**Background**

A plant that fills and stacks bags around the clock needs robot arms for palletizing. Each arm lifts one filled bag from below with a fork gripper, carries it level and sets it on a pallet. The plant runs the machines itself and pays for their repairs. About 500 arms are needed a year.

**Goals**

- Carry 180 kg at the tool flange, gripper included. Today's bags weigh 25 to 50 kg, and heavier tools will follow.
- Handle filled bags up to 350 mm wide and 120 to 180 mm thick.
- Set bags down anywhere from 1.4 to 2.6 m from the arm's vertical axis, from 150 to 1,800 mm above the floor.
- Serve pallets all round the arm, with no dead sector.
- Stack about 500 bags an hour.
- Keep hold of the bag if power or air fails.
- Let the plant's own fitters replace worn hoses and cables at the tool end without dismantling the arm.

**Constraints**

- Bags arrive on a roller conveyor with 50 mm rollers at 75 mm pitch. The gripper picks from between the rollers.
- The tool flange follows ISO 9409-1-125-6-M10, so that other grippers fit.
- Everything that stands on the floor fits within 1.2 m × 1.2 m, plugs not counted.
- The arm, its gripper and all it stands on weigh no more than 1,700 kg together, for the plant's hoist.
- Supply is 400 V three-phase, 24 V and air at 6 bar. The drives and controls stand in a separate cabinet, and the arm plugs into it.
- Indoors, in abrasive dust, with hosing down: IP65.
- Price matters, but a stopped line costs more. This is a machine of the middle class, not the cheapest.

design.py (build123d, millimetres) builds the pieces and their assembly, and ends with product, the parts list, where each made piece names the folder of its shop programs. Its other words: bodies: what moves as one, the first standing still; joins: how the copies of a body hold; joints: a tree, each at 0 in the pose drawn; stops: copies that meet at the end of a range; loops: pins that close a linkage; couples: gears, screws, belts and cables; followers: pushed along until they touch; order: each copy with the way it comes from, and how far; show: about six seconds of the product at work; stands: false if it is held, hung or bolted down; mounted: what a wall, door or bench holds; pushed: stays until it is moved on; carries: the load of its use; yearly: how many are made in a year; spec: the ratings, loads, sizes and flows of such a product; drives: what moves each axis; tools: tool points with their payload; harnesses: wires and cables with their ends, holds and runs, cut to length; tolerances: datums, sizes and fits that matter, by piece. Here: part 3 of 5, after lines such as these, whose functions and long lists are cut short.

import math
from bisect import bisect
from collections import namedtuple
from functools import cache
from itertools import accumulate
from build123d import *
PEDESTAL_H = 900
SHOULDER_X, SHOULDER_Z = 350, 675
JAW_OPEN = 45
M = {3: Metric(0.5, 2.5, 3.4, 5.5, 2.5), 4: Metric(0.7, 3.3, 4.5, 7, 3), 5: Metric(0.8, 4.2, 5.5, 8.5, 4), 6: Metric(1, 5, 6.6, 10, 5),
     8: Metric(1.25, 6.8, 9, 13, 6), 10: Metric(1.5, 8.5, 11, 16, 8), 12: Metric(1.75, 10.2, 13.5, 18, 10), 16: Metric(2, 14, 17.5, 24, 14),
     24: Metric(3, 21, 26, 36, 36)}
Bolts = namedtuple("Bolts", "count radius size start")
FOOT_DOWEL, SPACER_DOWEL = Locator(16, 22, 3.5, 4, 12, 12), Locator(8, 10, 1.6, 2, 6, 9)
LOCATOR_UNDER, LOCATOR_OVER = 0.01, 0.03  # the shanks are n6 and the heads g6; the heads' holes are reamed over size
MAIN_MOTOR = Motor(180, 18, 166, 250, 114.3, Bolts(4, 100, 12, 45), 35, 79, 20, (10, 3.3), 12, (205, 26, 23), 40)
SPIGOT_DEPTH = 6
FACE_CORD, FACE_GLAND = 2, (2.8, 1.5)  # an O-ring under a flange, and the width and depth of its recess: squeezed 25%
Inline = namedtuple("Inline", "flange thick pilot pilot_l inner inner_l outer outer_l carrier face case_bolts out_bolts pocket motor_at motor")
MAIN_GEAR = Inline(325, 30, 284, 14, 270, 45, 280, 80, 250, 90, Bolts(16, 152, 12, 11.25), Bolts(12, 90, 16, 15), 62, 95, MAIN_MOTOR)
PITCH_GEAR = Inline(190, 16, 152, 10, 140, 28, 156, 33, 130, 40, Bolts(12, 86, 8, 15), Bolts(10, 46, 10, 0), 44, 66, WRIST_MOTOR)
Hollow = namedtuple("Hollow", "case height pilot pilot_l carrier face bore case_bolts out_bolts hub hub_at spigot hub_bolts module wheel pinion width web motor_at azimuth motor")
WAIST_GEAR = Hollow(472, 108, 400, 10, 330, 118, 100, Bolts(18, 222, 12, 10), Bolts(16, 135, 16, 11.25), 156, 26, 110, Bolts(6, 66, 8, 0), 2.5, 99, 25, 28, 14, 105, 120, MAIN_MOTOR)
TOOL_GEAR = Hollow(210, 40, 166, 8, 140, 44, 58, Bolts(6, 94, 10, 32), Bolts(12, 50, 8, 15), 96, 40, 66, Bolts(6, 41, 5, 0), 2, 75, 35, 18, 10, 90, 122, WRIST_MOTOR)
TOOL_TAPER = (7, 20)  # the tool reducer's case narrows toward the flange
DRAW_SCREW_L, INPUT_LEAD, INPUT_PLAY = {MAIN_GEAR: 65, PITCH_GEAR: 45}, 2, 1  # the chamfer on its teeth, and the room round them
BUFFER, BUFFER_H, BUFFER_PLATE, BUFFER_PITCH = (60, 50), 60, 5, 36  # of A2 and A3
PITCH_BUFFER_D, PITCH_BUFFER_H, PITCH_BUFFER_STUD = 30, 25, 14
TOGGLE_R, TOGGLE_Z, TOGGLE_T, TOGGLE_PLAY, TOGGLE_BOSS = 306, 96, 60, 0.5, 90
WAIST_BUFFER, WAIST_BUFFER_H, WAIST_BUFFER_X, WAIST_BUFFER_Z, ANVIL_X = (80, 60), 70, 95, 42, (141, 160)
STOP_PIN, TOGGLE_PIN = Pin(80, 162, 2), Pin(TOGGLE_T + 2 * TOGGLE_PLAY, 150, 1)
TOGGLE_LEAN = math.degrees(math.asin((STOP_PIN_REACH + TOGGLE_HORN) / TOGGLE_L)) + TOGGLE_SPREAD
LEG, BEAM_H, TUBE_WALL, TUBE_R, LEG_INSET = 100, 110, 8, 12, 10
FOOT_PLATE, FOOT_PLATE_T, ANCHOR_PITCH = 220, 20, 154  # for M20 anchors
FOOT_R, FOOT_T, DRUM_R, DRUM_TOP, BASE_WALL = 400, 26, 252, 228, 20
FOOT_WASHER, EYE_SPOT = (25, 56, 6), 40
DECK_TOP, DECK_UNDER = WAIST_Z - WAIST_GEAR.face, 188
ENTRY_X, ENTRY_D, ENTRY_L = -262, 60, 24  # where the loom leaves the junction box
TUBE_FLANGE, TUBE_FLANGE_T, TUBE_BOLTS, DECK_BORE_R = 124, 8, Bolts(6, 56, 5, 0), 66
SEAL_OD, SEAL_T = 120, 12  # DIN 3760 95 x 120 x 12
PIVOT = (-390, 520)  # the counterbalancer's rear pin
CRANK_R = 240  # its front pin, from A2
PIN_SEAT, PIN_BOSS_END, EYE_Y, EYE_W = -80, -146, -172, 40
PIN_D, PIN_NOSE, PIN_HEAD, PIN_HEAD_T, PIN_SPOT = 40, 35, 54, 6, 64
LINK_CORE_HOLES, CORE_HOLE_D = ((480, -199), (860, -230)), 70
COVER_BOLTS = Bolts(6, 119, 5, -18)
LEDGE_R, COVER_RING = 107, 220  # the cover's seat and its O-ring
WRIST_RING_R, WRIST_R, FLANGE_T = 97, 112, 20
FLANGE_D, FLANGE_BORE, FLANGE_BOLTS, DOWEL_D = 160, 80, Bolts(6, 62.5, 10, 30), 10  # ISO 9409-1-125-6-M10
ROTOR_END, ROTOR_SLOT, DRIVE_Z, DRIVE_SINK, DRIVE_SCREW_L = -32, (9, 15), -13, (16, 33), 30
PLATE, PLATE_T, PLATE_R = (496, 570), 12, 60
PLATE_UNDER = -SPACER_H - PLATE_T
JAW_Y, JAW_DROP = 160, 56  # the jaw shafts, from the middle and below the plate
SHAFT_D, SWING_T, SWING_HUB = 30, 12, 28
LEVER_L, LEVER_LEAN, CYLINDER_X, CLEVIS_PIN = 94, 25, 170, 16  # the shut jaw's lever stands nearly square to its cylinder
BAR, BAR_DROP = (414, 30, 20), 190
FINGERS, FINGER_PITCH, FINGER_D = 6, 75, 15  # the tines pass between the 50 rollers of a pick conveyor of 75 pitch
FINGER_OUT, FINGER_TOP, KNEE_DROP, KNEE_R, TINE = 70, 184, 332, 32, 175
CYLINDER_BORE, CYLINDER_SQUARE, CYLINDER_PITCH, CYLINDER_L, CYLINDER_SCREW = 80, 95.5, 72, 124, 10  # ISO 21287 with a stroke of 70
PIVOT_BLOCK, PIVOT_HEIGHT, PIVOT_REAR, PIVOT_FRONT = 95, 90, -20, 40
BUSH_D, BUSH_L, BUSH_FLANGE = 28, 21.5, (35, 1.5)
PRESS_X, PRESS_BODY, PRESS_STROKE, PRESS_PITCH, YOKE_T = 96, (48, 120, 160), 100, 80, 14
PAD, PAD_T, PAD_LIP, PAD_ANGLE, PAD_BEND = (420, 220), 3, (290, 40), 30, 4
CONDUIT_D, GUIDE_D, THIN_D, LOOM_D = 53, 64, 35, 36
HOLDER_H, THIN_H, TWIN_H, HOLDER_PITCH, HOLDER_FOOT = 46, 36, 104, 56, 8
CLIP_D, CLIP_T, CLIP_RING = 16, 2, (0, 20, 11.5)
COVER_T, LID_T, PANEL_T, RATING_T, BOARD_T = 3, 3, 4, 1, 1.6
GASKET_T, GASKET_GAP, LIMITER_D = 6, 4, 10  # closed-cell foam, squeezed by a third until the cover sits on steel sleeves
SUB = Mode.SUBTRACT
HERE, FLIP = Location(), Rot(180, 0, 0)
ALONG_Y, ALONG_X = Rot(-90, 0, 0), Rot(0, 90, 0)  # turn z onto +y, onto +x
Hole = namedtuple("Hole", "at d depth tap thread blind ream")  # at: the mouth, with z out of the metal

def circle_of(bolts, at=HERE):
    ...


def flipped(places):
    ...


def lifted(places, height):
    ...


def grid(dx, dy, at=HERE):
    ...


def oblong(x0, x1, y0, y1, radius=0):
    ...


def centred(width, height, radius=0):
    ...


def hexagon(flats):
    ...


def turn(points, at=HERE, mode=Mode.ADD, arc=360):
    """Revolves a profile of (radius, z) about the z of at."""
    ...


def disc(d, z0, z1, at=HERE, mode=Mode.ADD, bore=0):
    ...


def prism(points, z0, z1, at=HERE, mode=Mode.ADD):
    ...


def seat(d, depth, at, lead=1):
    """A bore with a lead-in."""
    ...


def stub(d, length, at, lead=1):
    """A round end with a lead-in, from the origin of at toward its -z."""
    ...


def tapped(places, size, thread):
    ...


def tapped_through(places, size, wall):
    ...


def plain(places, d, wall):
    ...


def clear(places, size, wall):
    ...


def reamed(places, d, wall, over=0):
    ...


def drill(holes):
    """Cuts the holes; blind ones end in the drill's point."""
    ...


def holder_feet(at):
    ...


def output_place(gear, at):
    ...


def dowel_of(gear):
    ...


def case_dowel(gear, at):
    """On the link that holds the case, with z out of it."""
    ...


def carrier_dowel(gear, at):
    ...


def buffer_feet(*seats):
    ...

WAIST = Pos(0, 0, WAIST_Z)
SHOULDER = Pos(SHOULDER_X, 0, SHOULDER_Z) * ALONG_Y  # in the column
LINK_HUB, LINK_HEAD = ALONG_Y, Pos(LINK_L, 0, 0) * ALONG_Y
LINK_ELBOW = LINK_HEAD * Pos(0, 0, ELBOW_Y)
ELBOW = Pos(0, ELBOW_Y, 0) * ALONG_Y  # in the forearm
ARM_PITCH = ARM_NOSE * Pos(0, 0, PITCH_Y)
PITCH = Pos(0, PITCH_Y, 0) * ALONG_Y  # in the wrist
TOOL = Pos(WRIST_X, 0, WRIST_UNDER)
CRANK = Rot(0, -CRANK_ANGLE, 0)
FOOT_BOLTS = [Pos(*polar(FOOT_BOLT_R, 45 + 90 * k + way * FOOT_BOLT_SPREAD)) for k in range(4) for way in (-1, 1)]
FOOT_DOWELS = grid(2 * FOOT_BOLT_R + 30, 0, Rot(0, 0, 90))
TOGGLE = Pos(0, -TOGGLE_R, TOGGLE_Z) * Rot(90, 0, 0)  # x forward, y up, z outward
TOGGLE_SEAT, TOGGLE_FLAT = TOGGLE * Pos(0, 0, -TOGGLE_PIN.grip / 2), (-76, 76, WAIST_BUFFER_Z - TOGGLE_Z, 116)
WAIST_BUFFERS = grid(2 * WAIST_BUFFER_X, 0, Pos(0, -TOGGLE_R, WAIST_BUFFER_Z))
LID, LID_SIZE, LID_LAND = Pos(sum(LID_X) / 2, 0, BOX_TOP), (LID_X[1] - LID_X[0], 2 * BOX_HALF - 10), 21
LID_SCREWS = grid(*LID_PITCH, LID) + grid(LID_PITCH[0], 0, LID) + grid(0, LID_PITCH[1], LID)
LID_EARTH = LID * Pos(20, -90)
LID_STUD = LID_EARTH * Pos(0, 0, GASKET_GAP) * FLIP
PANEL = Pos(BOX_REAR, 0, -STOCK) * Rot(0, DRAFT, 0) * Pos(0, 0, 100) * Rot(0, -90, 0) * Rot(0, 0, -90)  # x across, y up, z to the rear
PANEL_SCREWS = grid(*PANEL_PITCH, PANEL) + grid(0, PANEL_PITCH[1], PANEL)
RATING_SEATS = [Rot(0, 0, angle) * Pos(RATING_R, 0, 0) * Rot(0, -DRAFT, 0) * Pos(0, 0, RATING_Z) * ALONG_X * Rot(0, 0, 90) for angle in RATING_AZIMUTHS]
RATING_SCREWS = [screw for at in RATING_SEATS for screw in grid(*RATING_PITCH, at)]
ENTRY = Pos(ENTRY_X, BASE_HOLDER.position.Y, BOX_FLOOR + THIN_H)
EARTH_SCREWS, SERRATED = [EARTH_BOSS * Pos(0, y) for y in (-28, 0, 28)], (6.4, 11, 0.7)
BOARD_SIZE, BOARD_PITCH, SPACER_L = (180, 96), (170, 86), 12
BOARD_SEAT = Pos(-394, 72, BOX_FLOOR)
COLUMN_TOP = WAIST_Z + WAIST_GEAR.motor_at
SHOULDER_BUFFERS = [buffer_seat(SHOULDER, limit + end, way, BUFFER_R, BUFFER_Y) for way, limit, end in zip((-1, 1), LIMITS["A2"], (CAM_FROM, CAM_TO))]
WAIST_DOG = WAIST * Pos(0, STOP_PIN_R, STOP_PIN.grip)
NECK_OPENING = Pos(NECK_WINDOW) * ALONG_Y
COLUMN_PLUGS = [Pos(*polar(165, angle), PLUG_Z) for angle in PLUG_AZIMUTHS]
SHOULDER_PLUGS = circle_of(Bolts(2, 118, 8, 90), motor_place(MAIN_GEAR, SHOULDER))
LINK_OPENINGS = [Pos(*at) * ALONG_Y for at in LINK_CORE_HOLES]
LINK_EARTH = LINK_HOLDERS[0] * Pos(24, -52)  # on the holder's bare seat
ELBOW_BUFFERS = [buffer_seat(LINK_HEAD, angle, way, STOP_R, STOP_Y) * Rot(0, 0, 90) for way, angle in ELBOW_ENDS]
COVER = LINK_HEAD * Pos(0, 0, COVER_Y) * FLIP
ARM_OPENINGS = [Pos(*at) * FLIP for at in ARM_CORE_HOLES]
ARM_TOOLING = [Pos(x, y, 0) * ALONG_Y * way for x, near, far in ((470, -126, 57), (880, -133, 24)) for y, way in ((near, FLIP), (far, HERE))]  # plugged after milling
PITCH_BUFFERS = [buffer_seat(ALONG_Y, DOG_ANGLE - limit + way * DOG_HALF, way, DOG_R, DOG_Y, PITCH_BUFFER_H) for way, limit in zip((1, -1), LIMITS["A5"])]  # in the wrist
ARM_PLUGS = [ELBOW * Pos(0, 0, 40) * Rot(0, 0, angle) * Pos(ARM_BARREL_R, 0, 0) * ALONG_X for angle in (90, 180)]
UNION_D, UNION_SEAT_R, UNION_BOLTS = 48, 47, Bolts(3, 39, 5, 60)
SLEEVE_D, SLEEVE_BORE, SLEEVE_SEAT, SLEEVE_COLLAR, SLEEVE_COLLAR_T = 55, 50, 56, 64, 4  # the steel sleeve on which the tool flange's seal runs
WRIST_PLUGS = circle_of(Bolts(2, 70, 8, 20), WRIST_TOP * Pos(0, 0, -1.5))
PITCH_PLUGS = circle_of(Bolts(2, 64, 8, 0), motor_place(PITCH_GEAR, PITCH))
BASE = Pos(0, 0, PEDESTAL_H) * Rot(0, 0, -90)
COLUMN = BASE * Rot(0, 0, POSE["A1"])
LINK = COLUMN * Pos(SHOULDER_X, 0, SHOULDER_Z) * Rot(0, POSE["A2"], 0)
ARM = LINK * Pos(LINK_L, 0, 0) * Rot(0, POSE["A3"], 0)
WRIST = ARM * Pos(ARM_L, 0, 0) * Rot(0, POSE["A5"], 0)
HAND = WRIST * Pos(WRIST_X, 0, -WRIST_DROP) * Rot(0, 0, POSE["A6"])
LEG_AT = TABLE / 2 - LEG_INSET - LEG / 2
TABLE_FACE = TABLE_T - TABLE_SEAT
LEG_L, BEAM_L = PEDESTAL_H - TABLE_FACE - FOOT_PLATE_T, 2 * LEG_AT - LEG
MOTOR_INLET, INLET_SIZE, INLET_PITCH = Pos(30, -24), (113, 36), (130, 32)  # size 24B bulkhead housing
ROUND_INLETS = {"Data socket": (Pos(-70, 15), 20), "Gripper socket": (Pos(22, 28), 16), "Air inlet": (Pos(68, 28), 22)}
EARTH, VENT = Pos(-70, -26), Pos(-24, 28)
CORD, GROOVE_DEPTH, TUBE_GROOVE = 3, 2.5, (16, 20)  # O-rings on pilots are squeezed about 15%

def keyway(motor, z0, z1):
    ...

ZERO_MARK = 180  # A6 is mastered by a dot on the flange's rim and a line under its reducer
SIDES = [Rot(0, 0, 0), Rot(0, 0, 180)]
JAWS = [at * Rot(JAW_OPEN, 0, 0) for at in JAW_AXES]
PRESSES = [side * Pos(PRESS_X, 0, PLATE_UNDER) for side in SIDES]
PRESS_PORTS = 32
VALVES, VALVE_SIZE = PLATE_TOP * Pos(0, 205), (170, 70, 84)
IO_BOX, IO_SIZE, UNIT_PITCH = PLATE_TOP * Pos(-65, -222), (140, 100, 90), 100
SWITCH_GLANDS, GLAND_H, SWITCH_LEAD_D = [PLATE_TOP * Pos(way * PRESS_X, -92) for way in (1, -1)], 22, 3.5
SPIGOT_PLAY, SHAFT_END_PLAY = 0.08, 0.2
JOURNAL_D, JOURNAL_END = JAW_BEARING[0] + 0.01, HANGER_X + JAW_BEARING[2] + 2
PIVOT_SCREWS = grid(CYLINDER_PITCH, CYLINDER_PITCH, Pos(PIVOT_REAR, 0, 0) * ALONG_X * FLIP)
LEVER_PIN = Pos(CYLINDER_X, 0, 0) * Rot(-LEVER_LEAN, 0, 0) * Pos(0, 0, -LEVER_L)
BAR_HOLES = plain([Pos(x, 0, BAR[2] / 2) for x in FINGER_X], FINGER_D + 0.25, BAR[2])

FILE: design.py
def hub_arm(points, holes=()):
    with BuildPart() as arm:
        disc(2 * SWING_HUB, 0, SWING_T)
        prism(points, 0, SWING_T)
        drill([*plain([Pos(0, 0, SWING_T)], SHAFT_D + 0.3, SWING_T), *holes])
    return arm.part


def make_swing_arm():
    return hub_arm([(-22, -8), (FINGER_OUT - BAR[1] / 2, -BAR_DROP), (FINGER_OUT + BAR[1] / 2, -BAR_DROP), (22, 8)])


LEVER_HOLES = reamed([Pos(0, -LEVER_L, SWING_T)], CLEVIS_PIN, SWING_T)


def make_jaw_lever():
    return hub_arm([(-23, 0), (-15, 40 - LEVER_L), (-17, -LEVER_L - 17, 15), (17, -LEVER_L - 17, 15), (15, 40 - LEVER_L), (23, 0)], LEVER_HOLES)


def make_finger_bar():
    with BuildPart() as bar:
        Box(*BAR)
        drill(BAR_HOLES)
    return bar.part


def make_finger():
    drop = FINGER_TOP - KNEE_DROP
    with BuildPart() as finger:
        with BuildLine(Plane.YZ):
            FilletPolyline((0, 0), (0, drop), (-TINE, drop), radius=KNEE_R)
        with BuildSketch():
            Circle(FINGER_D / 2)
        sweep()
        chamfer([face.outer_wire().edge() for face in finger.faces().filter_by(GeomType.PLANE)], 1.5)
    return finger.part


PAD_SCREWS = [Pos(screw.position.X, screw.position.Y) for at in PRESSES for screw in grid(0, PRESS_PITCH / 2, at)]


def pad_outline(reach):
    """The flat, with each lip's tab reaching this far from the middle; the lips stop short of the jaws' levers."""
    (x, y), lip = (size / 2 for size in PAD), PAD_LIP[0] / 2
    half = [(x, y - 2 * PAD_T, 6), (lip, y - 2 * PAD_T, 0), (lip, reach, 0), (-lip, reach, 0), (-lip, y - 2 * PAD_T, 0), (-x, y - 2 * PAD_T, 6)]
    return half + [(-u, -v, r) for u, v, r in half]


def make_press_plate():
    half, lip = PAD_LIP[0] / 2, PAD_LIP[1]
    with BuildPart() as pad:
        prism(pad_outline(PAD[1] / 2), 0, PAD_T)
        for side in SIDES:
            bend = side * Pos(0, PAD[1] / 2, PAD_T + PAD_BEND)
            turn(oblong(PAD_BEND, PAD_BEND + PAD_T, -half, half), bend * ALONG_X, arc=PAD_ANGLE)
            prism(oblong(-half, half, 0, lip), -PAD_BEND - PAD_T, -PAD_BEND, bend * Rot(PAD_ANGLE, 0, 0))
        drill(clear(lifted(PAD_SCREWS, PAD_T), 8, PAD_T))
    return pad.part


# ================================================================ bought: servo motors, flange on z = 0, shaft toward -z
PLAY = 0.05  # between the fixed and the moving parts of a bought unit
PILOT_PLAY, REDUCER_PLAY = 0.03, 0.06  # mean clearances: H7/h6 on the motors and gears, H7/h7 on the reducers


def ring(inner, outer, z0, z1):
    with BuildPart() as part:
        turn(oblong(inner, outer, z0, z1))
    return part.part


def motor_insides(motor):
    """Inner and outer radius, and the span along z, of what a motor's housing holds."""
    shaft, r, length = motor.shaft / 2 + 4, motor.body / 2, motor.length
    return {"front": (shaft + PLAY, 0.5 * r, 0.02 * length, 0.09 * length), "stator": (0.56 * r, 0.9 * r, 0.12 * length, 0.62 * length),
            "brake": (shaft + 0.5, 0.78 * r, 0.65 * length, 0.77 * length), "rear": (shaft + PLAY, 0.5 * r, 0.79 * length, 0.86 * length),
            "resolver": (shaft + 0.3, 0.46 * r, 0.88 * length, 0.96 * length)}


def motor_sockets(motor):
    """The mouths of the power and the resolver socket: straight on the main motors, angled toward the flange on the wrist's."""
    z, y, _ = motor.sockets
    if motor is MAIN_MOTOR:
        return [Pos(motor.body / 2 + 24, way * y, z) * ALONG_X for way in (-1, 1)]
    return [Pos(motor.body / 2 + 17, way * y, z - 22) * FLIP for way in (-1, 1)]


def motor_housing(motor):
    insides, waist = motor_insides(motor), 2 * motor.bolts.radius - M[motor.bolts.size].head - 4
    z, y, d = motor.sockets
    with BuildPart() as housing:
        prism(centred(motor.body, motor.body), motor.plate, 0.92 * motor.length)
        prism(centred(waist, waist), 0, motor.length, Rot(0, 0, 45), Mode.INTERSECT)
        prism(centred(motor.square, motor.square, 12), 0, motor.plate)
        turn([(0, 0.9 * motor.length), (0.4 * motor.body, 0.9 * motor.length), (0.38 * motor.body, motor.length, 5), (0, motor.length)])
        stub(motor.spigot - PILOT_PLAY, SPIGOT_DEPTH - 2, HERE, 0.5)
        prism(oblong(motor.body / 2 - 4, motor.body / 2 + (8 if motor is MAIN_MOTOR else 28), -y - d / 2 - 1, y + d / 2 + 1), z - d / 2 - 2, z + d / 2 + 2)
        for mouth in motor_sockets(motor):
            disc(d, -18, 0, mouth)
        disc(motor.shaft + 9, -SPIGOT_DEPTH, 0.97 * motor.length, mode=SUB)
        for _, outer, z0, z1 in insides.values():
            disc(2 * outer, z0, z1, mode=SUB)
        drill(clear(circle_of(motor.bolts, Pos(0, 0, motor.plate)), motor.bolts.size, motor.plate))
    return housing.part


# A main motor's power plug ends in a gland whose rubber insert has a hole for each lead: three phases, the brake pair and the earth wire.
# Behind the insert a contact disc takes each phase's screen all round.
PLUG_THREAD, PLUG_L, PLUG_INSERT, PLUG_LEADS, PLUG_LEAD_R = (23, 10), 64, (21, 12), (5.3, 5.3, 5.3, 5.6, 4.2), 6


def lead_holes():
    return [Hole(at, d, 2 * PLUG_INSERT[1], 0, 0, False, 0) for at, d in zip(circle_of(Bolts(len(PLUG_LEADS), PLUG_LEAD_R, 0, 0), Pos(0, 0, PLUG_L)), PLUG_LEADS)]


def power_plug():
    (d, depth), (insert, length) = PLUG_THREAD, PLUG_INSERT
    with BuildPart() as plug:
        turn([(d / 2, -depth), (14, -depth), (14, 14), (13, 15), (13, PLUG_L), (insert / 2 - 1, PLUG_L), (insert / 2 - 1, PLUG_L - 1), (0, PLUG_L - 1), (0, PLUG_L - length - 4),
              (9.5, PLUG_L - length - 4), (9.5, 0), (d / 2, 0)])
        for z0, z1 in ((PLUG_L - 26, PLUG_L - 20), (PLUG_L - 16, PLUG_L - 2)):
            prism(hexagon(27), z0, z1)
        disc(insert, PLUG_L - length - 1, PLUG_L - 1, mode=SUB)
        drill(lead_holes())
    return plug.part


def plug_insert():
    with BuildPart() as insert:
        disc(PLUG_INSERT[0], PLUG_L - PLUG_INSERT[1] - 1, PLUG_L - 1)
        drill(lead_holes())
    return insert.part


def rotor_holes(motor):
    return tapped([Pos(0, 0, -motor.reach) * FLIP], motor.end_screw, 2.4 * motor.end_screw)


def motor_rotor(motor):
    bore, _, z0, z1 = motor_insides(motor)["stator"]
    width, height = motor.key
    with BuildPart() as rotor:
        stub(motor.shaft - 0.01, motor.reach - motor.collar, Pos(0, 0, -motor.collar))
        disc(motor.shaft + 8, -motor.collar, 0.96 * motor.length)
        disc(2 * bore - 2, z0 + 0.2, z1 - 0.2)
        prism(oblong(motor.collar + 3, motor.reach - 3, 0.01 - width / 2, width / 2 - 0.01, width / 2 - 0.1), motor.shaft / 4, motor.shaft / 2 + height - 0.3, ALONG_X)  # key DIN 6885 A
        drill(rotor_holes(motor))
    return rotor.part


# ================================================================ bought: cycloidal reducers, with their teeth left undrawn
SCREW_SINK = {MAIN_GEAR: 20, PITCH_GEAR: 16, WAIST_GEAR: 56, TOOL_GEAR: 14}
DRAIN_SINK = {MAIN_GEAR: 1, PITCH_GEAR: 1, WAIST_GEAR: 1, TOOL_GEAR: 6}


def split_radius(gear):
    """Where case and carrier part."""
    return gear.carrier * (0.47 if isinstance(gear, Inline) else 0.5)


def reducer_rings(gear):
    """The two main bearings and the output seal."""
    low, high = (-gear.outer_l, gear.inner_l) if isinstance(gear, Inline) else (-gear.height, 0)
    r, s = split_radius(gear), round(gear.carrier * 0.06)
    return {"low": (r - s / 2, r + s / 2, low + s, low + 2 * s), "high": (r - s / 2, r + s / 2, high - 1.5 * s, high - 0.5 * s), "seal": (r - 0.5 - s / 12, r + s / 2, low + 1, low + s / 2 + 1)}


def cut_rings(gear, play, *rings):
    for r0, r1, z0, z1 in map(reducer_rings(gear).get, rings):
        turn(oblong(r0 - play, r1, z0 - play, z1 + play), mode=SUB)


def drains_by_case(gear, through):
    return through or isinstance(gear, Hollow)


def case_holes(gear, through):
    size, drain = gear.case_bolts.size, drain_hole(gear, through) if drains_by_case(gear, through) else []
    if isinstance(gear, Hollow):
        return clear(circle_of(gear.case_bolts), size, gear.height) + drain
    return (tapped_through if through else clear)(circle_of(gear.case_bolts), size, gear.thick) + drain


def carrier_holes(gear, through):
    places, size = flipped(circle_of(gear.out_bolts, Pos(0, 0, -gear.face))), gear.out_bolts.size
    holes = clear(places, size, gear.face + gear.inner_l) if through else tapped(places, size, 2 * size)
    if gear is WAIST_GEAR:
        holes += tapped(flipped(circle_of(TUBE_BOLTS, Pos(0, 0, -gear.face))), TUBE_BOLTS.size, 10)
    return holes if drains_by_case(gear, through) else holes + drain_hole(gear, through)


def drain_port(gear, through):
    """Where the old grease leaves, on the far side of the gearing from the plugs in the link; and the wall there."""
    if isinstance(gear, Hollow):
        return Rot(0, 0, 180) * Pos(gear.case / 2, 0, reducer_rings(gear)["seal"][3] + 4) * ALONG_X, gear.case / 2 - split_radius(gear)
    if through:
        return Rot(0, 0, 90) * Pos(gear.flange / 2, 0, -8) * ALONG_X, gear.flange / 2 - split_radius(gear)
    return output_place(gear, HERE) * FLIP, gear.face - gear.thick


def drain_hole(gear, through):
    at, wall = drain_port(gear, through)
    return [Hole(at, 7, wall, 8, DRAIN_SINK[gear] + 9, True, 0)]


def dowel_slot(gear, at):
    """It runs along the radius, so that the pilot alone centres the reducer and the dowel only clocks it."""
    d, length = dowel_of(gear)
    with BuildSketch(at, mode=Mode.PRIVATE) as slot:
        SlotOverall(d + 1.5, d + 0.02)
    extrude(slot.sketch, length / 2 + 2, dir=Plane(at).z_dir, mode=SUB)


def reducer_case(gear, through=False):
    bore, pilot = split_radius(gear) + 0.5, (gear.pilot - REDUCER_PLAY) / 2
    top = [(pilot, 0), (pilot, gear.pilot_l - 1), (pilot - 1, gear.pilot_l)]
    with BuildPart() as case:
        if isinstance(gear, Inline):
            turn([(bore, -gear.outer_l), (gear.outer / 2, -gear.outer_l, 3), (gear.outer / 2, -gear.thick), (gear.flange / 2, -gear.thick), (gear.flange / 2, 0), *top,
                  (gear.inner / 2, gear.pilot_l), (gear.inner / 2, gear.inner_l), (bore, gear.inner_l)])
        else:
            rim = [(gear.case / 2 - TOOL_TAPER[0], -gear.height), (gear.case / 2, TOOL_TAPER[1] - gear.height)] if gear is TOOL_GEAR else [(gear.case / 2, -gear.height, 3)]
            turn([(bore, -gear.height), *rim, (gear.case / 2, 0), *top, (bore, gear.pilot_l)])
            width = M[gear.case_bolts.size].head + 1
            for k in range(gear.case_bolts.count):
                at = Rot(0, 0, gear.case_bolts.start + 360 * k / gear.case_bolts.count) * Pos(gear.case_bolts.radius, 0, -gear.height)
                if gear is WAIST_GEAR:
                    prism([(-12, -12, 11), (30, -14), (30, 14), (-12, 12, 11)], 0, SCREW_SINK[gear], at, SUB)
                else:
                    disc(width, 0, SCREW_SINK[gear], at, SUB)
        disc(gear.pilot, gear.pilot_l / 2 - 2, gear.pilot_l / 2 + 2, mode=SUB, bore=gear.pilot - 2 * GROOVE_DEPTH)
        cut_rings(gear, 0, "low", "high", "seal")
        drill(case_holes(gear, through))
        dowel_slot(gear, case_dowel(gear, HERE))
        if gear is TOOL_GEAR:
            prism(oblong(FLANGE_D / 2, gear.case / 2, -0.5, 0.5), 0, 1, Rot(0, 0, ZERO_MARK) * Pos(0, 0, -gear.height), SUB)
    return case.part


def input_profile(gear):
    """The outside of a reducer's input gear, from its inner end outward."""
    if isinstance(gear, Hollow):
        stem, spigot = gear.spigot / 2 + 2, (gear.spigot - PILOT_PLAY) / 2
        return [(stem + 4, -gear.height / 2), (stem + 4, 8 - gear.height / 2), (stem, 8 - gear.height / 2), (stem, gear.hub_at - 22),
                (gear.hub / 2, gear.hub_at - 22), (gear.hub / 2, gear.hub_at), (spigot, gear.hub_at), (spigot, gear.hub_at + gear.web - 1)]
    nose, hub, end = gear.motor.shaft / 2, 0.8 * gear.motor.shaft, gear.motor_at - gear.motor.reach - 8
    return [(nose - INPUT_LEAD, -gear.thick), (nose, INPUT_LEAD - gear.thick), (nose, end), (hub - INPUT_LEAD, end), (hub, end + INPUT_LEAD), (hub, gear.motor_at - gear.motor.collar)]


def input_room(gear):
    """What the carrier leaves free for the input gear, and for the head of its draw screw."""
    points = input_profile(gear)
    if isinstance(gear, Hollow):
        return [(x + PLAY, z + (PLAY if k in (1, 2) else -PLAY)) for k, (x, z) in enumerate(points)]
    (nose, end), (hub, top) = points[2], points[-1]
    return [(x + INPUT_PLAY, z - INPUT_PLAY) for x, z in ((nose, -gear.thick - gear.motor.end_screw - 1), (nose, end - INPUT_LEAD), (nose + INPUT_LEAD, end), (hub, end), (hub, top))]


def reducer_carrier(gear, through=False):
    r, face = split_radius(gear) - 0.5, (gear.carrier - REDUCER_PLAY) / 2
    inner, low, top = (0, -gear.outer_l, gear.inner_l) if isinstance(gear, Inline) else (gear.bore / 2, -gear.height, 0)
    room = input_room(gear)
    with BuildPart() as carrier:
        turn([(inner, -gear.face), (face - 1, -gear.face), (face, 1 - gear.face), (face, low - 0.5), (r, low - 0.5), (r, top), (inner, top)])
        turn([(0, room[0][1]), *room, (0, room[-1][1])], mode=SUB)
        cut_rings(gear, PLAY, "low", "high")
        drill(carrier_holes(gear, through))
        dowel_slot(gear, carrier_dowel(gear, HERE))
        if through:
            drill(plain(circle_of(gear.out_bolts, Pos(0, 0, top)), M[gear.out_bolts.size].head + 1, SCREW_SINK[gear]))
    return carrier.part


def input_holes(gear):
    return tapped(circle_of(gear.hub_bolts, Pos(0, 0, gear.hub_at)), gear.hub_bolts.size, 14) if isinstance(gear, Hollow) else []


def draw_screw(gear, at):
    return at * Pos(0, 0, -gear.thick) * FLIP


def reducer_input(gear):
    points, inner = input_profile(gear), gear.bore / 2 if isinstance(gear, Hollow) else 0
    with BuildPart() as shaft:
        turn([(inner, points[0][1]), *points, (inner, points[-1][1])])
        if inner:
            drill(input_holes(gear))
        else:
            motor = gear.motor
            seat(motor.shaft, motor.reach - motor.collar + 1, Pos(0, 0, gear.motor_at - motor.collar), 0.6)
            keyway(motor, gear.motor_at - motor.reach, gear.motor_at)
            drill(clear([draw_screw(gear, HERE)], motor.end_screw, gear.thick + gear.motor_at - motor.reach))
    return shaft.part


def o_ring(bore, cord):
    with BuildPart() as seal:
        Torus((bore + cord) / 2, cord / 2)
    return seal.part


def lip_seal(shaft, bore, width):
    """A rotary shaft seal as it is sold: its jacket 0.3 over the bore, its lip 0.6 under the shaft."""
    r = shaft / 2
    with BuildPart() as seal:
        turn([(r + 1, 0), (bore / 2 + 0.15, 0), (bore / 2 + 0.15, width), (r + 1, width), (r - 0.3, width / 2)])
    return seal.part


# ================================================================ bought: counterbalancer and air cylinders, x from the rear pin toward the rod's
def strut(rear, front, axis):
    """The place of a cylinder between two pins, and their distance."""
    span = front.position - rear.position
    return Plane(rear.position, span, span.cross(axis)).location, span.length


def balancer_length(a2):
    return (Pos(SHOULDER_X - PIVOT[0], 0, SHOULDER_Z - PIVOT[1]) * Rot(0, a2, 0) * CRANK * Pos(CRANK_R, 0, 0)).position.length


def jaw_cylinder_length(opening):
    return (Pos(-CYLINDER_X, 2 * JAW_Y, 0) * Rot(opening, 0, 0) * LEVER_PIN).position.length


JAW_ROD, PISTON_L = 234, 16
BALANCER_BORE, BALANCER_ROD_D, BALANCER_PISTON, BALANCER_FLOOR, BALANCER_END = 60, 40, 40, 70, 464
BALANCER_R, BALANCER_CAP_R = 46, 51  # the barrel passes 8 from the cast face of the horn
BALANCER_STROKE = 300  # the range takes 257; the rest lets the shoulder crush its buffer before the piston bottoms
BALANCER_ROD = balancer_length(-90) - BALANCER_FLOOR - 2
# The range drives 0.40 l of oil into 3.0 l of nitrogen at 127 bar: 20 kN with the link upright, 23 at the end of a slow stroke and 24.5 of a fast one.
ACCUMULATOR_R, ACCUMULATOR_L, ACCUMULATOR = 70, 280, Pos(0, 0, 144) * ALONG_X


def balancer_barrel():
    r, length, end = ACCUMULATOR_R, ACCUMULATOR_L, BALANCER_END
    with BuildPart() as barrel:
        disc(76, -EYE_W / 2, EYE_W / 2, ALONG_Y)
        prism(oblong(0, 58, -26, 26), -EYE_W / 2, EYE_W / 2, ALONG_Y)
        turn([(0, 52), (BALANCER_CAP_R, 52, 20), (BALANCER_CAP_R, 110), (BALANCER_R, 116), (BALANCER_R, end - 42), (BALANCER_CAP_R, end - 38), (BALANCER_CAP_R, end - 10), (30, end), (0, end)], ALONG_X)
        turn([(0, 0), (r, 0, 44), (r, length - 74), (r + 2, length - 72), (r + 2, length - 64), (r, length - 62), (r, length, 48), (12, length + 2), (12, length + 14), (0, length + 14)], ACCUMULATOR)
        disc(40, 42, 80, Pos(84, 0, 0))  # its neck
        prism(centred(30, 50, 4), 36, 82, Pos(220, 0, 0))  # its saddle
        disc(16, 42, 72, Pos(370, 0, 0))
        disc(52, -16, 16, Pos(370, 0, 92) * ALONG_Y)  # pressure gauge
        disc(PIN_NOSE, -EYE_W, EYE_W, ALONG_Y, SUB)
        disc(BALANCER_BORE, 0, BALANCER_STROKE + BALANCER_PISTON, Pos(BALANCER_FLOOR, 0, 0) * ALONG_X, SUB)
        disc(BALANCER_ROD_D, BALANCER_STROKE, end, ALONG_X, SUB)
    return barrel.part


def balancer_rod():
    with BuildPart() as rod:
        disc(76, -EYE_W / 2, EYE_W / 2, ALONG_Y)
        disc(BALANCER_ROD_D - 6, -50, -25, ALONG_X)
        disc(BALANCER_ROD_D - 2 * PLAY, -BALANCER_ROD, -44, ALONG_X)
        disc(BALANCER_BORE - 2 * PLAY, -BALANCER_ROD, BALANCER_PISTON - BALANCER_ROD, ALONG_X)
        disc(PIN_NOSE, -EYE_W, EYE_W, ALONG_Y, SUB)
    return rod.part


SWITCH = (30, 7, 6)  # a reed switch
CYLINDER_END, CLEVIS_HALF, CLIP_Z = PIVOT_FRONT + CYLINDER_L, 16, -17.6
JAW_PORTS = [Pos(x, -60, 0) * Rot(90, 0, 0) for x in (PIVOT_FRONT + 9, CYLINDER_END - 9)]
JAW_SWITCHES = {state: Pos(jaw_cylinder_length(opening) - JAW_ROD + PISTON_L / 2, -50, 20) * Rot(90, 0, 0) for state, opening in (("shut", 0), ("open", JAW_OPEN))}  # over the piston's magnet
CYLINDER_HOLES = tapped(lifted(PIVOT_SCREWS, PIVOT_REAR - PIVOT_FRONT), CYLINDER_SCREW, 17)


def jaw_cylinder_barrel():
    with BuildPart() as barrel:
        prism(centred(CYLINDER_SQUARE, CYLINDER_SQUARE, 9), PIVOT_FRONT, CYLINDER_END, ALONG_X)
        for port in JAW_PORTS:
            disc(14, -16, 0, port)
        for switch in JAW_SWITCHES.values():
            prism(centred(*SWITCH[:2]), -SWITCH[2], 0, switch)
        disc(CYLINDER_BORE, jaw_cylinder_length(0) - JAW_ROD - PLAY, jaw_cylinder_length(JAW_OPEN) - JAW_ROD + PISTON_L + PLAY, ALONG_X, SUB)
        disc(20, 100, CYLINDER_END, ALONG_X, SUB)
        drill(CYLINDER_HOLES)
    return barrel.part


def jaw_cylinder_rod():
    half = CLEVIS_HALF
    with BuildPart() as rod:
        prism([(-64, -half), (19, -half, 12), (19, half, 12), (-64, half)], -half, half, ALONG_Y)  # clevis ISO 8140 M16 x 1.5
        prism(oblong(-32, 20, -20, 20), -half / 2, half / 2, ALONG_Y, SUB)
        prism(hexagon(24), -72, -64, ALONG_X)  # its lock nut, at which the jaw's shut place is set
        disc(20 - 2 * PLAY, -JAW_ROD, -72, ALONG_X)
        disc(CYLINDER_BORE - 2 * PLAY, -JAW_ROD, PISTON_L - JAW_ROD, ALONG_X)
        disc(CLEVIS_PIN, -20, 20, ALONG_Y, SUB)
    return rod.part


def pivot_bush():
    with BuildPart() as bush:
        disc(BUSH_D + 0.06, BUSH_FLANGE[1] - BUSH_L, 0)
        disc(BUSH_FLANGE[0], 0, BUSH_FLANGE[1])
        disc(JOURNAL_D + 0.08, -BUSH_L, BUSH_L, mode=SUB)
    return bush.part


def clevis_pin():
    with BuildPart() as pin:
        disc(CLEVIS_PIN - PLAY, -CLEVIS_HALF - 5, CLEVIS_HALF)
        disc(24, CLEVIS_HALF, CLEVIS_HALF + 4)
        disc(20, CLIP_Z, CLIP_Z + 1.35, mode=SUB, bore=12)
    return pin.part


def e_clip():
    with BuildPart() as clip:
        disc(23, 0, 1.3, bore=12)
        prism(oblong(0, 12, -5.2, 5.2), 0, 1.3, mode=SUB)
    return clip.part


PRESS_HOLES = tapped(grid(0, PRESS_PITCH), 8, 16)
PRESS_PISTON, SWITCH_SLOT = (-44, -30), 5
# One cylinder's switch tells that the plate is up; the other's that it has run its whole stroke, and so has found no bag
PRESS_SWITCHES = {state: Pos(way * PRESS_X, SWITCH_SLOT - SWITCH[2] - PRESS_BODY[1] / 2, PLATE_UNDER + sum(PRESS_PISTON) / 2 - travel) * Rot(90, 0, 90)
                  for state, way, travel in (("up", 1, 0), ("down", -1, PRESS_STROKE))}
YOKE_Z = -PRESS_BODY[2] - 2 - YOKE_T
YOKE_HOLES = tapped_through(flipped(grid(0, PRESS_PITCH / 2, Pos(0, 0, YOKE_Z))), 8, YOKE_T)


def press_rods(play, travel, mode):
    disc(32 - play, PRESS_PISTON[0] - travel, PRESS_PISTON[1], mode=mode)
    for at, d in zip([HERE, *grid(0, PRESS_PITCH)], (12, 20, 20)):
        disc(d - play, YOKE_Z + YOKE_T, PRESS_PISTON[1], at, mode)


def press_cylinder_body():
    with BuildPart() as body:
        prism(centred(*PRESS_BODY[:2], 4), -PRESS_BODY[2], 0)
        for port in grid(0, PRESS_PORTS):
            disc(13, 0, PLATE_T + 6, port)
        for side in grid(0, PRESS_BODY[1]):
            prism(centred(SWITCH[1], 2 * SWITCH_SLOT), -PRESS_BODY[2], 0, side, SUB)
        press_rods(0, PRESS_STROKE, SUB)
        drill(PRESS_HOLES)
    return body.part


def reed_switch():
    with BuildPart() as switch:
        prism(centred(*SWITCH[:2]), -SWITCH[2], 0)
    return switch.part


def press_cylinder_yoke():
    with BuildPart() as yoke:
        prism(centred(PRESS_BODY[0] - 4, PRESS_BODY[1] - 6, 4), YOKE_Z, YOKE_Z + YOKE_T)
        press_rods(2 * PLAY, 0, Mode.ADD)
        drill(YOKE_HOLES)
    return yoke.part


# ================================================================ bought: energy supply
UNION_MOUTHS = [Pos(34, y, 24) * ALONG_X for y in (-11, 11)]
ROTOR_MOUTHS = [Pos(0, y, ROTOR_END - 6) * FLIP for y in (10, -10)]  # a push-in fitting, and the gland of the slip rings' own lead
UNION_L = TOOL_GEAR.motor_at + TOOL_GEAR.face + FLANGE_T
UNIT_HOLES = tapped(flipped(grid(UNIT_PITCH, 0)), 6, 12)
VALVE_INLETS = [Pos(x, -VALVE_SIZE[1] / 2 - 8, 44) * Rot(90, 0, 0) for x in (-75, -39)]
VALVE_BUS = Pos(-VALVE_SIZE[0] / 2 - 8, 0, 66) * Rot(0, -90, 0)
VALVE_JAW_PORTS = [[side * Pos(VALVE_SIZE[0] / 2 + 8, y, 24) * ALONG_X for y in (-16, 16)] for side in SIDES]
VALVE_PRESS_PORTS = [[side * Pos(x, 0, VALVE_SIZE[2] - 22) for x in (30, 52)] for side in SIDES]
IO_BUS = Pos(-IO_SIZE[0] / 2 - 8, 20, 66) * Rot(0, -90, 0)
IO_INPUTS = [[Pos(0, y) * side * Pos(IO_SIZE[0] / 2 + 8, 0, 26) * ALONG_X for y in (-30, 0, 30)] for side in SIDES]

ARM_BOX_INLETS = [Pos(0, -38, z) * Rot(90, 0, 0) for z in (28, 52)]
ARM_BOX_OUTLETS = [Pos(29, 14, z) * ALONG_X for z in (28, 52)]


def union_stator():
    with BuildPart() as stator:
        disc(UNION_D, -UNION_L, 0)
        disc(SLEEVE_BORE - SPIGOT_PLAY, -16, 0)
        disc(2 * UNION_BOLTS.radius + 14, 0, 8)
        turn([(0, 8), (28, 8), (28, 38, 4), (0, 38)])
        for mouth in UNION_MOUTHS:
            disc(15, -14, 0, mouth)
        disc(30, -UNION_L, -40, mode=SUB)
        disc(40, -60, -40, mode=SUB)
        drill(clear(circle_of(UNION_BOLTS, Pos(0, 0, 8)), 5, 8))
    return stator.part


def union_rotor():
    top, (width, floor) = UNION_L - 40, ROTOR_SLOT
    with BuildPart() as rotor:
        stub(UNION_D - 1, -ROTOR_END - 1, Pos(0, 0, -1), 2)
        disc(30 - 2 * PLAY, -1, top - PLAY)
        disc(40 - 2 * PLAY, top - 20 + PLAY, top - PLAY)
        for mouth, d in zip(ROTOR_MOUTHS, (16, 12)):
            disc(d, -6, 0, mouth)
        prism(oblong(floor, UNION_D, -width / 2, width / 2), ROTOR_END, DRIVE_Z + width, mode=SUB)
    return rotor.part


def valve_island():
    length, width, height = VALVE_SIZE
    with BuildPart() as island:
        prism(centred(length, width, 3), 0, height - 30)
        prism(oblong(-length / 2, 26 - length / 2, -width / 2, width / 2, 3), 0, height)
        for x in (-41, 0, 41):
            prism(oblong(x - 9, x + 9, 14, width / 2), 0, height - 8)
        for port in [*VALVE_INLETS, VALVE_BUS, *sum(VALVE_JAW_PORTS + VALVE_PRESS_PORTS, [])]:
            disc(13, -12, 0, port)
        drill(UNIT_HOLES)
    return island.part


def sensor_box():
    with BuildPart() as box:
        prism(centred(*IO_SIZE[:2], 8), 0, IO_SIZE[2] - 16)
        prism(centred(IO_SIZE[0] + 4, IO_SIZE[1] + 4, 10), IO_SIZE[2] - 16, IO_SIZE[2])
        for socket in (IO_BUS, *sum(IO_INPUTS, [])):
            disc(13, -10, 0, socket)
        drill(UNIT_HOLES)
    return box.part


def interface_box():
    with BuildPart() as box:
        prism(centred(76, 64, 6), 0, HOLDER_FOOT)
        prism(centred(42, 60, 5), HOLDER_FOOT, 66)
        for socket in ARM_BOX_INLETS + ARM_BOX_OUTLETS:
            disc(13, -10, 0, socket)
        drill(clear(holder_feet(Pos(0, 0, HOLDER_FOOT)), 6, HOLDER_FOOT))
    return box.part


def holder(*rings):
    """A conduit holder with rings of (bore, height) along x."""
    with BuildPart() as part:
        prism(centred(HOLDER_PITCH + 20, 28, 5), 0, HOLDER_FOOT)
        prism(centred(30, 26), HOLDER_FOOT, rings[-1][1])
        for bore, height in rings:
            turn([(0, -18), (bore / 2 + 9, -18, 3), (bore / 2 + 9, 18, 3), (0, 18)], Pos(0, 0, height) * ALONG_X)
            prism(centred(24, bore + 34, 3), height - 8, height + 8)
        for bore, height in rings:
            disc(bore, -20, 20, Pos(0, 0, height) * ALONG_X, SUB)
        drill(clear(holder_feet(Pos(0, 0, HOLDER_FOOT)), 6, HOLDER_FOOT))
    return part.part


def cable_clip():
    with BuildPart() as clip:
        prism(oblong(-7, 7, -8, CLIP_RING[1], 3), 0, CLIP_T)
        disc(2 * CLIP_RING[2] - 1, -8, 8, Pos(CLIP_RING) * ALONG_X, bore=CLIP_D)
        drill(clear([Pos(0, 0, CLIP_T)], 6, CLIP_T))
    return clip.part


def loom_grommet():
    with BuildPart() as grommet:
        r = ENTRY_D / 2
        lips = [point for z in (3, 10, 17) for point in ((r - 1, z), (r + 2.2, z))]
        turn([(LOOM_D / 2, -5), (r + 4, -5), (r + 4, 0), (r - 1, 0), *lips, (r - 1, ENTRY_L), (LOOM_D / 2, ENTRY_L)], ALONG_X)
    return grommet.part


def motor_inlet():
    with BuildPart() as inlet:
        prism(centred(140, 44, 4), 0, 4)
        prism(centred(120, 43, 5), 4, 29)
        prism(centred(INLET_SIZE[0] - 2, INLET_SIZE[1] - 2, 3), -12, 0)
        prism(centred(*INLET_SIZE, 3), 14, 29, mode=SUB)
        drill(clear(grid(*INLET_PITCH, Pos(0, 0, 4)), 4, 4))
    return inlet.part


def round_inlet(thread):
    with BuildPart() as inlet:
        disc(thread, -12, 0)
        prism(hexagon(thread + 5), 0, 6)
        disc(thread + 1, 6, 22, bore=thread - 5)
    return inlet.part


# ================================================================ bought: standard parts
def cap_screw(size, length):
    with BuildPart() as screw:
        turn([(0, -length), (size / 2, -length), (size / 2, 0), (M[size].head / 2, 0), (M[size].head / 2, 0.9 * size), (M[size].head / 2 - 0.1 * size, size), (0, size)])
        prism(hexagon(M[size].key), 0.45 * size, size, mode=SUB)
    return screw.part


def button_screw(size, length):
    with BuildPart() as screw:
        turn([(0, -length), (size / 2, -length), (size / 2, 0), (0.88 * size, 0), (0.88 * size, 0.1 * size), (0.4 * size, 0.55 * size), (0, 0.55 * size)])
        prism(hexagon(0.6 * size), 0.15 * size, size, mode=SUB)
    return screw.part


def core_cap():
    with BuildPart() as cap:
        r = CORE_HOLE_D / 2  # its barb reaches past the scatter of a cored hole
        turn([(0, 0), (r + 1, 0), (r + 1, -8), (r + 2.5, -8), (r - 1, -13), (r - 6, -13), (r - 6, -5), (0, -5)])
    return cap.part


def grease_plug():
    with BuildPart() as plug:
        disc(8, -8, 0)
        prism(hexagon(4), -4, 0, mode=SUB)
    return plug.part


def hexagon_part(flats, height, shank=(0, 0), bore=(0, 0)):
    """A bolt, nut or spacer: shank and bore are (diameter, length)."""
    with BuildPart() as part:
        prism(hexagon(flats), 0, height)
        if shank[0]:
            disc(shank[0], -shank[1], 0)
        if bore[0]:
            disc(bore[0], height - bore[1], height, mode=SUB)
    return part.part


def block_buffer(size, height):
    with BuildPart() as part:
        prism(centred(*size, 4), 0, height)
        drill(clear(buffer_feet(Pos(0, 0, BUFFER_PLATE)), 6, BUFFER_PLATE))
        drill(plain(buffer_feet(Pos(0, 0, height)), M[6].head + 1, height - BUFFER_PLATE))
    return part.part


def round_buffer():
    with BuildPart() as part:
        turn([(0, -PITCH_BUFFER_STUD), (4, -PITCH_BUFFER_STUD), (4, 0), (PITCH_BUFFER_D / 2, 0), (PITCH_BUFFER_D / 2, PITCH_BUFFER_H, 2), (0, PITCH_BUFFER_H)])
    return part.part


def washer(bore, d, thickness):
    return ring(bore / 2, d / 2, 0, thickness)


def dowel(d, length):
    with BuildPart() as pin:
        disc(d, 0, length)
        chamfer(pin.edges().filter_by(GeomType.CIRCLE), d / 10)
    return pin.part


def locating_pin(size, sword=False):
    """The head stands on z = 0; a sword pin's lands face along y."""
    r, land = (size.d - LOCATOR_UNDER) / 2, size.land / 2
    with BuildPart() as pin:
        turn([(0, 0), (r, 0), (r, size.height - size.lead), (r - size.lead * math.tan(math.radians(15)), size.height), (0, size.height)])
        if sword:
            edge = math.sqrt(r * r - land * land)
            half = [(land, -size.d), (land, -edge), (land + edge / 2, 0), (land, edge), (land, size.d)]
            prism(half + [(-x, -y) for x, y in half], 0, size.height, mode=Mode.INTERSECT)
        stub(size.shank, size.shank_l, HERE, size.shank / 12)
    return pin.part


def cable_gland():
    with BuildPart() as gland:
        prism(hexagon(15), 0, 3.5)
        turn([(0, -8), (6, -8), (6, 5.5), (8.4, 5.5), (8.4, 16), (6, GLAND_H), (0, GLAND_H)])
        disc(SWITCH_LEAD_D, -8, GLAND_H, mode=SUB)
    return gland.part


# ================================================================ parts list: what each piece is, and the body and place of each copy
PIECES, COPIES, SCREWS, O_RINGS = {}, {}, {}, {}
RED, GREY, DARK, BLACK, PALE = "#d4503e paint", "#7c7c7a paint", "#55565a paint", "#26272a paint", "#b4b6b4 paint"
IRON, CAST_ALLOY, STEEL, ALLOY, STAINLESS, TOUGH_STEEL = "ductile iron", "aluminium A356", "mild steel S235", "aluminium 6061-T6", "stainless steel 304", "alloy steel 42CrMo4"
GEAR_STEEL = "case-hardening steel 16MnCr5"
FRAMES = {"base": BASE, "column": COLUMN, "link arm": LINK, "forearm": ARM, "wrist": WRIST, "hand": HAND, "jaw 1": HAND * JAWS[0], "jaw 2": HAND * JAWS[1], "press": HAND}


def place(name, body, places, frame=None):
    COPIES.setdefault(name, []).extend((body, FRAMES[frame or body] * at) for at in places)


def made(name, material, finish):
    PIECES[name] = {"folder": name.lower().replace(" ", "_"), "material": material, "finish": finish}
    return name


def thread(male, d, pitch, at, length):
    return {"male": male, "d": d, "pitch": pitch, "from": at.position, "to": (at * Pos(0, 0, -length)).position}


def pitch_of(hole):
    return round(4 * (hole.tap - hole.d)) / 4 if hole.tap > 5 else M[hole.tap].pitch


def threads(holes):
    return [thread(False, hole.tap, pitch_of(hole), hole.at, hole.thread) for hole in holes if hole.tap]


def bought(name, what, finish=None, grams=None, listed=(), material=None):
    PIECES[name] = {key: value for key, value in dict(bought=what, finish=finish, grams=grams, threads=listed, material=material).items() if value}
    return name


def screws(name, size, length, body, places, frame=None, standard="ISO4762", finish="blackened steel"):
    SCREWS[name] = (cap_screw if standard == "ISO4762" else button_screw, size, length)
    place(bought(name, f"{standard} M{size}x{length}", finish), body, places, frame)


def o_rings(name, bore, cord, body, places):
    O_RINGS[name] = (bore, cord)
    place(bought(name, f"ORING {bore:g}x{cord}", material="rubber NBR"), body, places)


def face_ring(name, bore, body, at):
    o_rings(name, round(bore), FACE_CORD, body, lifted([at], -FACE_GLAND[1] / 2))


def dowels(name, size, body, places):
    """Each stands half way out of its seat."""
    place(bought(name, "ISO2338 {}x{}".format(*size)), body, lifted(places, -size[1] / 2))


def locating_pins(name, size, body, places):
    for kind, form, at in zip(("dowel", "sword pin"), ("B, round", "C, flat-sided"), places):
        place(bought(f"{name} {kind}", f"locating pin DIN 6321 form {form}, {size.d} x {size.height}", "steel", material="hardened steel"), body, [at])


# Pedestal and base
QUARTERS = [Pos(0, 0, -PEDESTAL_H) * Rot(0, 0, 90 * k) for k in range(4)]
PANEL_BACK, PANEL_FACE = PANEL * Pos(0, 0, GASKET_GAP), PANEL * Pos(0, 0, GASKET_GAP + PANEL_T)
place(made("Pedestal foot", STEEL, DARK), "base", [at * Pos(LEG_AT, LEG_AT) for at in QUARTERS])
place(made("Pedestal leg", STEEL, DARK), "base", [at * Pos(LEG_AT, LEG_AT, FOOT_PLATE_T) for at in QUARTERS])
place(made("Pedestal beam", STEEL, DARK), "base", [at * Pos(LEG_AT, -BEAM_L / 2, PEDESTAL_H - TABLE_FACE - BEAM_H / 2) * ALONG_Y for at in QUARTERS])
place(made("Pedestal top", STEEL, DARK), "base", [Pos(0, 0, -TABLE_FACE)])
place(made("Base frame", IRON, GREY), "base", [HERE])
locating_pins("Foot", FOOT_DOWEL, "base", FOOT_DOWELS)
place(bought("Foot washer", "conical washer DIN 6796, size 24", "blackened steel", 90), "base", lifted(FOOT_BOLTS, FOOT_T))  # pressed flat
place(bought("Foot bolt", "ISO4017 M24x60 with thread lock"), "base", lifted(FOOT_BOLTS, FOOT_T + FOOT_WASHER[2]))
place(made("Rating plate", "aluminium 5052-H32", "aluminium"), "base", RATING_SEATS)
screws("Rating plate screw", 5, 8, "base", lifted(RATING_SCREWS, RATING_T), standard="ISO7380")
place(made("Lid gasket", "foam", "black rubber"), "base", [LID])
place(made("Box lid", STEEL, DARK), "base", [LID * Pos(0, 0, GASKET_GAP)])
screws("Lid screw", 6, 16, "base", lifted(LID_SCREWS, GASKET_GAP + LID_T))
place(made("Connector gasket", "foam", "black rubber"), "base", [PANEL])
place(made("Connector plate", STEEL, "zinc steel"), "base", [PANEL_BACK])
screws("Connector plate screw", 6, 16, "base", lifted(PANEL_SCREWS, GASKET_GAP + PANEL_T))
for name, spots in (("Lid sleeve", LID_SCREWS), ("Connector plate sleeve", PANEL_SCREWS)):
    place(bought(name, f"spacer sleeve 6.4 x {LIMITER_D} x {GASKET_GAP}", "zinc steel", 1.5), "base", spots)
place(bought("Motor socket", "heavy-duty bulkhead socket size 24B with gasket, screen clamps and earth: 4-pole modules 40 A 830 V for A1 to A3, 8-pole modules 16 A 500 V for the wrist and the brakes", "aluminium", 420), "base", [PANEL_FACE * MOTOR_INLET])
screws("Motor socket screw", 4, 8, "base", lifted(grid(*INLET_PITCH, PANEL_FACE * MOTOR_INLET), 4))
place(bought("Vent plug", "pressure-equalising vent plug M12 x 1.5 with membrane", "black plastic", 4, [thread(True, 12, 1.5, HERE, 10)]), "base", [PANEL_FACE * VENT])
place(bought("Loom grommet", f"split cable entry grommet, IP65, for a hole of {ENTRY_D}", "black rubber", 75, material="rubber EPDM"), "base", [ENTRY])
place(bought("Earth stud", "ISO4017 M8x25"), "base", [PANEL_BACK * EARTH * FLIP])  # the cell's bonding lead goes between its washers
place(bought("Earth nut", "ISO4032 M8"), "base", [PANEL_FACE * EARTH * Pos(0, 0, z) for z in (0, 10)])
place(bought("Earth washer", "ISO7089 M8"), "base", [PANEL_FACE * EARTH * Pos(0, 0, z) for z in (6.8, 8.4)])
for link_name, spots in (("base", [*EARTH_SCREWS, LID_STUD]), ("link arm", [LINK_EARTH])):
    place(bought("Earth lock washer", "serrated washer DIN 6798 A, size 6", "zinc steel", 0.5), link_name, spots)
    screws("Earth screw", 6, 12, link_name, lifted(spots, SERRATED[2]), finish="zinc steel")
place(bought("Lid earth nut", "ISO4032 M6"), "base", [LID_EARTH * Pos(0, 0, GASKET_GAP + LID_T)])  # sealed with lacquer once it is tight
for (inlet, (spot, size)), kind in zip(ROUND_INLETS.items(), ("M23 panel socket, 4 poles", "M12 panel socket, 5 poles", "push-in bulkhead fitting for 10 mm hose")):
    place(bought(inlet, kind, "nickel", 45, [thread(True, size, 1.5, HERE, 12)]), "base", [PANEL_FACE * spot])
place(bought("Board spacer", "hexagon spacer M3 x 12, male-female", "brass", 2, [thread(True, 3, 0.5, HERE, 6), thread(False, 3, 0.5, Pos(0, 0, SPACER_L), 7)]), "base", grid(*BOARD_PITCH, BOARD_SEAT))
place(made("Resolver board", "FR4", "green"), "base", [BOARD_SEAT * Pos(0, 0, SPACER_L)])
screws("Board screw", 3, 6, "base", lifted(grid(*BOARD_PITCH, BOARD_SEAT), SPACER_L + BOARD_T))
place(made("Cable tube", TOUGH_STEEL, "steel"), "base", [Pos(0, 0, DECK_TOP)])
o_rings("Cable tube O-ring", WAIST_GEAR.bore - 2 * GROOVE_DEPTH, CORD, "base", [Pos(0, 0, DECK_TOP + sum(TUBE_GROOVE) / 2)])
screws("Cable tube screw", TUBE_BOLTS.size, 16, "base", flipped(circle_of(TUBE_BOLTS, Pos(0, 0, DECK_TOP - TUBE_FLANGE_T))))

# Links
place(made("Rotating column", IRON, RED), "column", [HERE])
place(bought("Cable tube seal", "rotary shaft seal DIN 3760 95x120x12 NBR", "black rubber", 70, material="rubber NBR"), "column", [Pos(0, 0, COLUMN_TOP - SEAL_T)])
place(made("Link arm", IRON, RED), "link arm", [HERE])
face_ring("Cover O-ring", COVER_RING, "link arm", COVER)
place(made("Elbow cover", "steel DC01", RED), "link arm", [COVER])
screws("Cover screw", 5, 10, "link arm", lifted(circle_of(COVER_BOLTS, COVER), COVER_T), standard="ISO7380")
place(made("Forearm", CAST_ALLOY, RED), "forearm", [HERE])
place(made("Wrist housing", CAST_ALLOY, RED), "wrist", [HERE])
for link_name, openings in (("column", [NECK_OPENING]), ("link arm", LINK_OPENINGS), ("forearm", ARM_OPENINGS)):
    place(bought("Core cap", f"push-in blanking cap for a hole of {CORE_HOLE_D}", "black plastic", 18, material="TPE"), link_name, lifted(openings, -2))
PLUG = "taper plug DIN 906 M8 x 1 with thread sealant", "zinc steel", 2, [thread(True, 8, 1, HERE, 8)]
for link_name, plugs in (("column", lifted(COLUMN_PLUGS, -4) + SHOULDER_PLUGS), ("forearm", ARM_PLUGS), ("wrist", WRIST_PLUGS + PITCH_PLUGS)):  # one to fill each gear room, one to vent it
    place(bought("Grease plug", *PLUG), link_name, lifted(plugs, -1))
place(bought("Forearm plug", *PLUG), "forearm", lifted(ARM_TOOLING, -1.5))

# End stops
FRAMES["stop lever"] = BASE * TOGGLE * Rot(0, 0, TOGGLE_LEAN)  # it lies on the rear buffer
place(made("Stop lever", "wear steel 450 HB", BLACK), "stop lever", [Pos(0, 0, -TOGGLE_T / 2)])
place(made("Stop lever pin", TOUGH_STEEL, "blackened steel"), "base", [TOGGLE_SEAT * Pos(0, 0, TOGGLE_PIN.grip)])
place(made("Stop pin", TOUGH_STEEL, "blackened steel"), "column", [WAIST_DOG])
BUFFERS = {"Waist buffer": (WAIST_BUFFER, WAIST_BUFFER_H, 540), "Stop buffer": (BUFFER, BUFFER_H, 300)}
for name, link_name, spots in (("Waist buffer", "base", WAIST_BUFFERS), ("Stop buffer", "column", SHOULDER_BUFFERS), ("Stop buffer", "link arm", ELBOW_BUFFERS)):
    size, height, grams = BUFFERS[name]
    place(bought(name, f"stop buffer {size[0]} x {size[1]} x {height}, solid polyurethane 95 Shore A on a steel plate", "black plastic", grams), link_name, spots)
    screws("Buffer screw", 6, 16, link_name, lifted(buffer_feet(*spots), BUFFER_PLATE))
place(bought("Wrist buffer", f"stop buffer {PITCH_BUFFER_D} x {PITCH_BUFFER_H}, solid polyurethane 95 Shore A, with steel stud M8 and thread lock", "black plastic", 40,
             [thread(True, 8, M[8].pitch, HERE, PITCH_BUFFER_STUD)]), "wrist", PITCH_BUFFERS)

# Drives: the reducer, the link that holds its case and where, the link on its carrier and where, whether the screws pass through the carrier, and the way the motor's sockets face
Drive = namedtuple("Drive", "gear host at other other_at through sockets reducer kilograms")
DRIVES = {
    "A1": Drive(WAIST_GEAR, "column", WAIST, "base", WAIST, False, 90, "hollow cycloidal reducer, size 400, ratio 42, 3920 N m", 112),
    "A2": Drive(MAIN_GEAR, "column", SHOULDER, "link arm", LINK_HUB, True, 180, "cycloidal reducer, size 500, ratio 219, 4900 N m, through-bolted", 57),
    "A3": Drive(MAIN_GEAR, "forearm", ELBOW, "link arm", LINK_ELBOW, False, 0, "cycloidal reducer, size 500, ratio 209, 4900 N m", 57),
    "A5": Drive(PITCH_GEAR, "wrist", PITCH, "forearm", ARM_PITCH, True, 90, "cycloidal reducer, size 80, ratio 171, 784 N m, through-bolted", 9.3),
    "A6": Drive(TOOL_GEAR, "wrist", TOOL, "hand", Pos(0, 0, FLANGE_T + TOOL_GEAR.face), False, 90, "hollow cycloidal reducer, size 40, ratio 36.5, 390 N m", 10)}
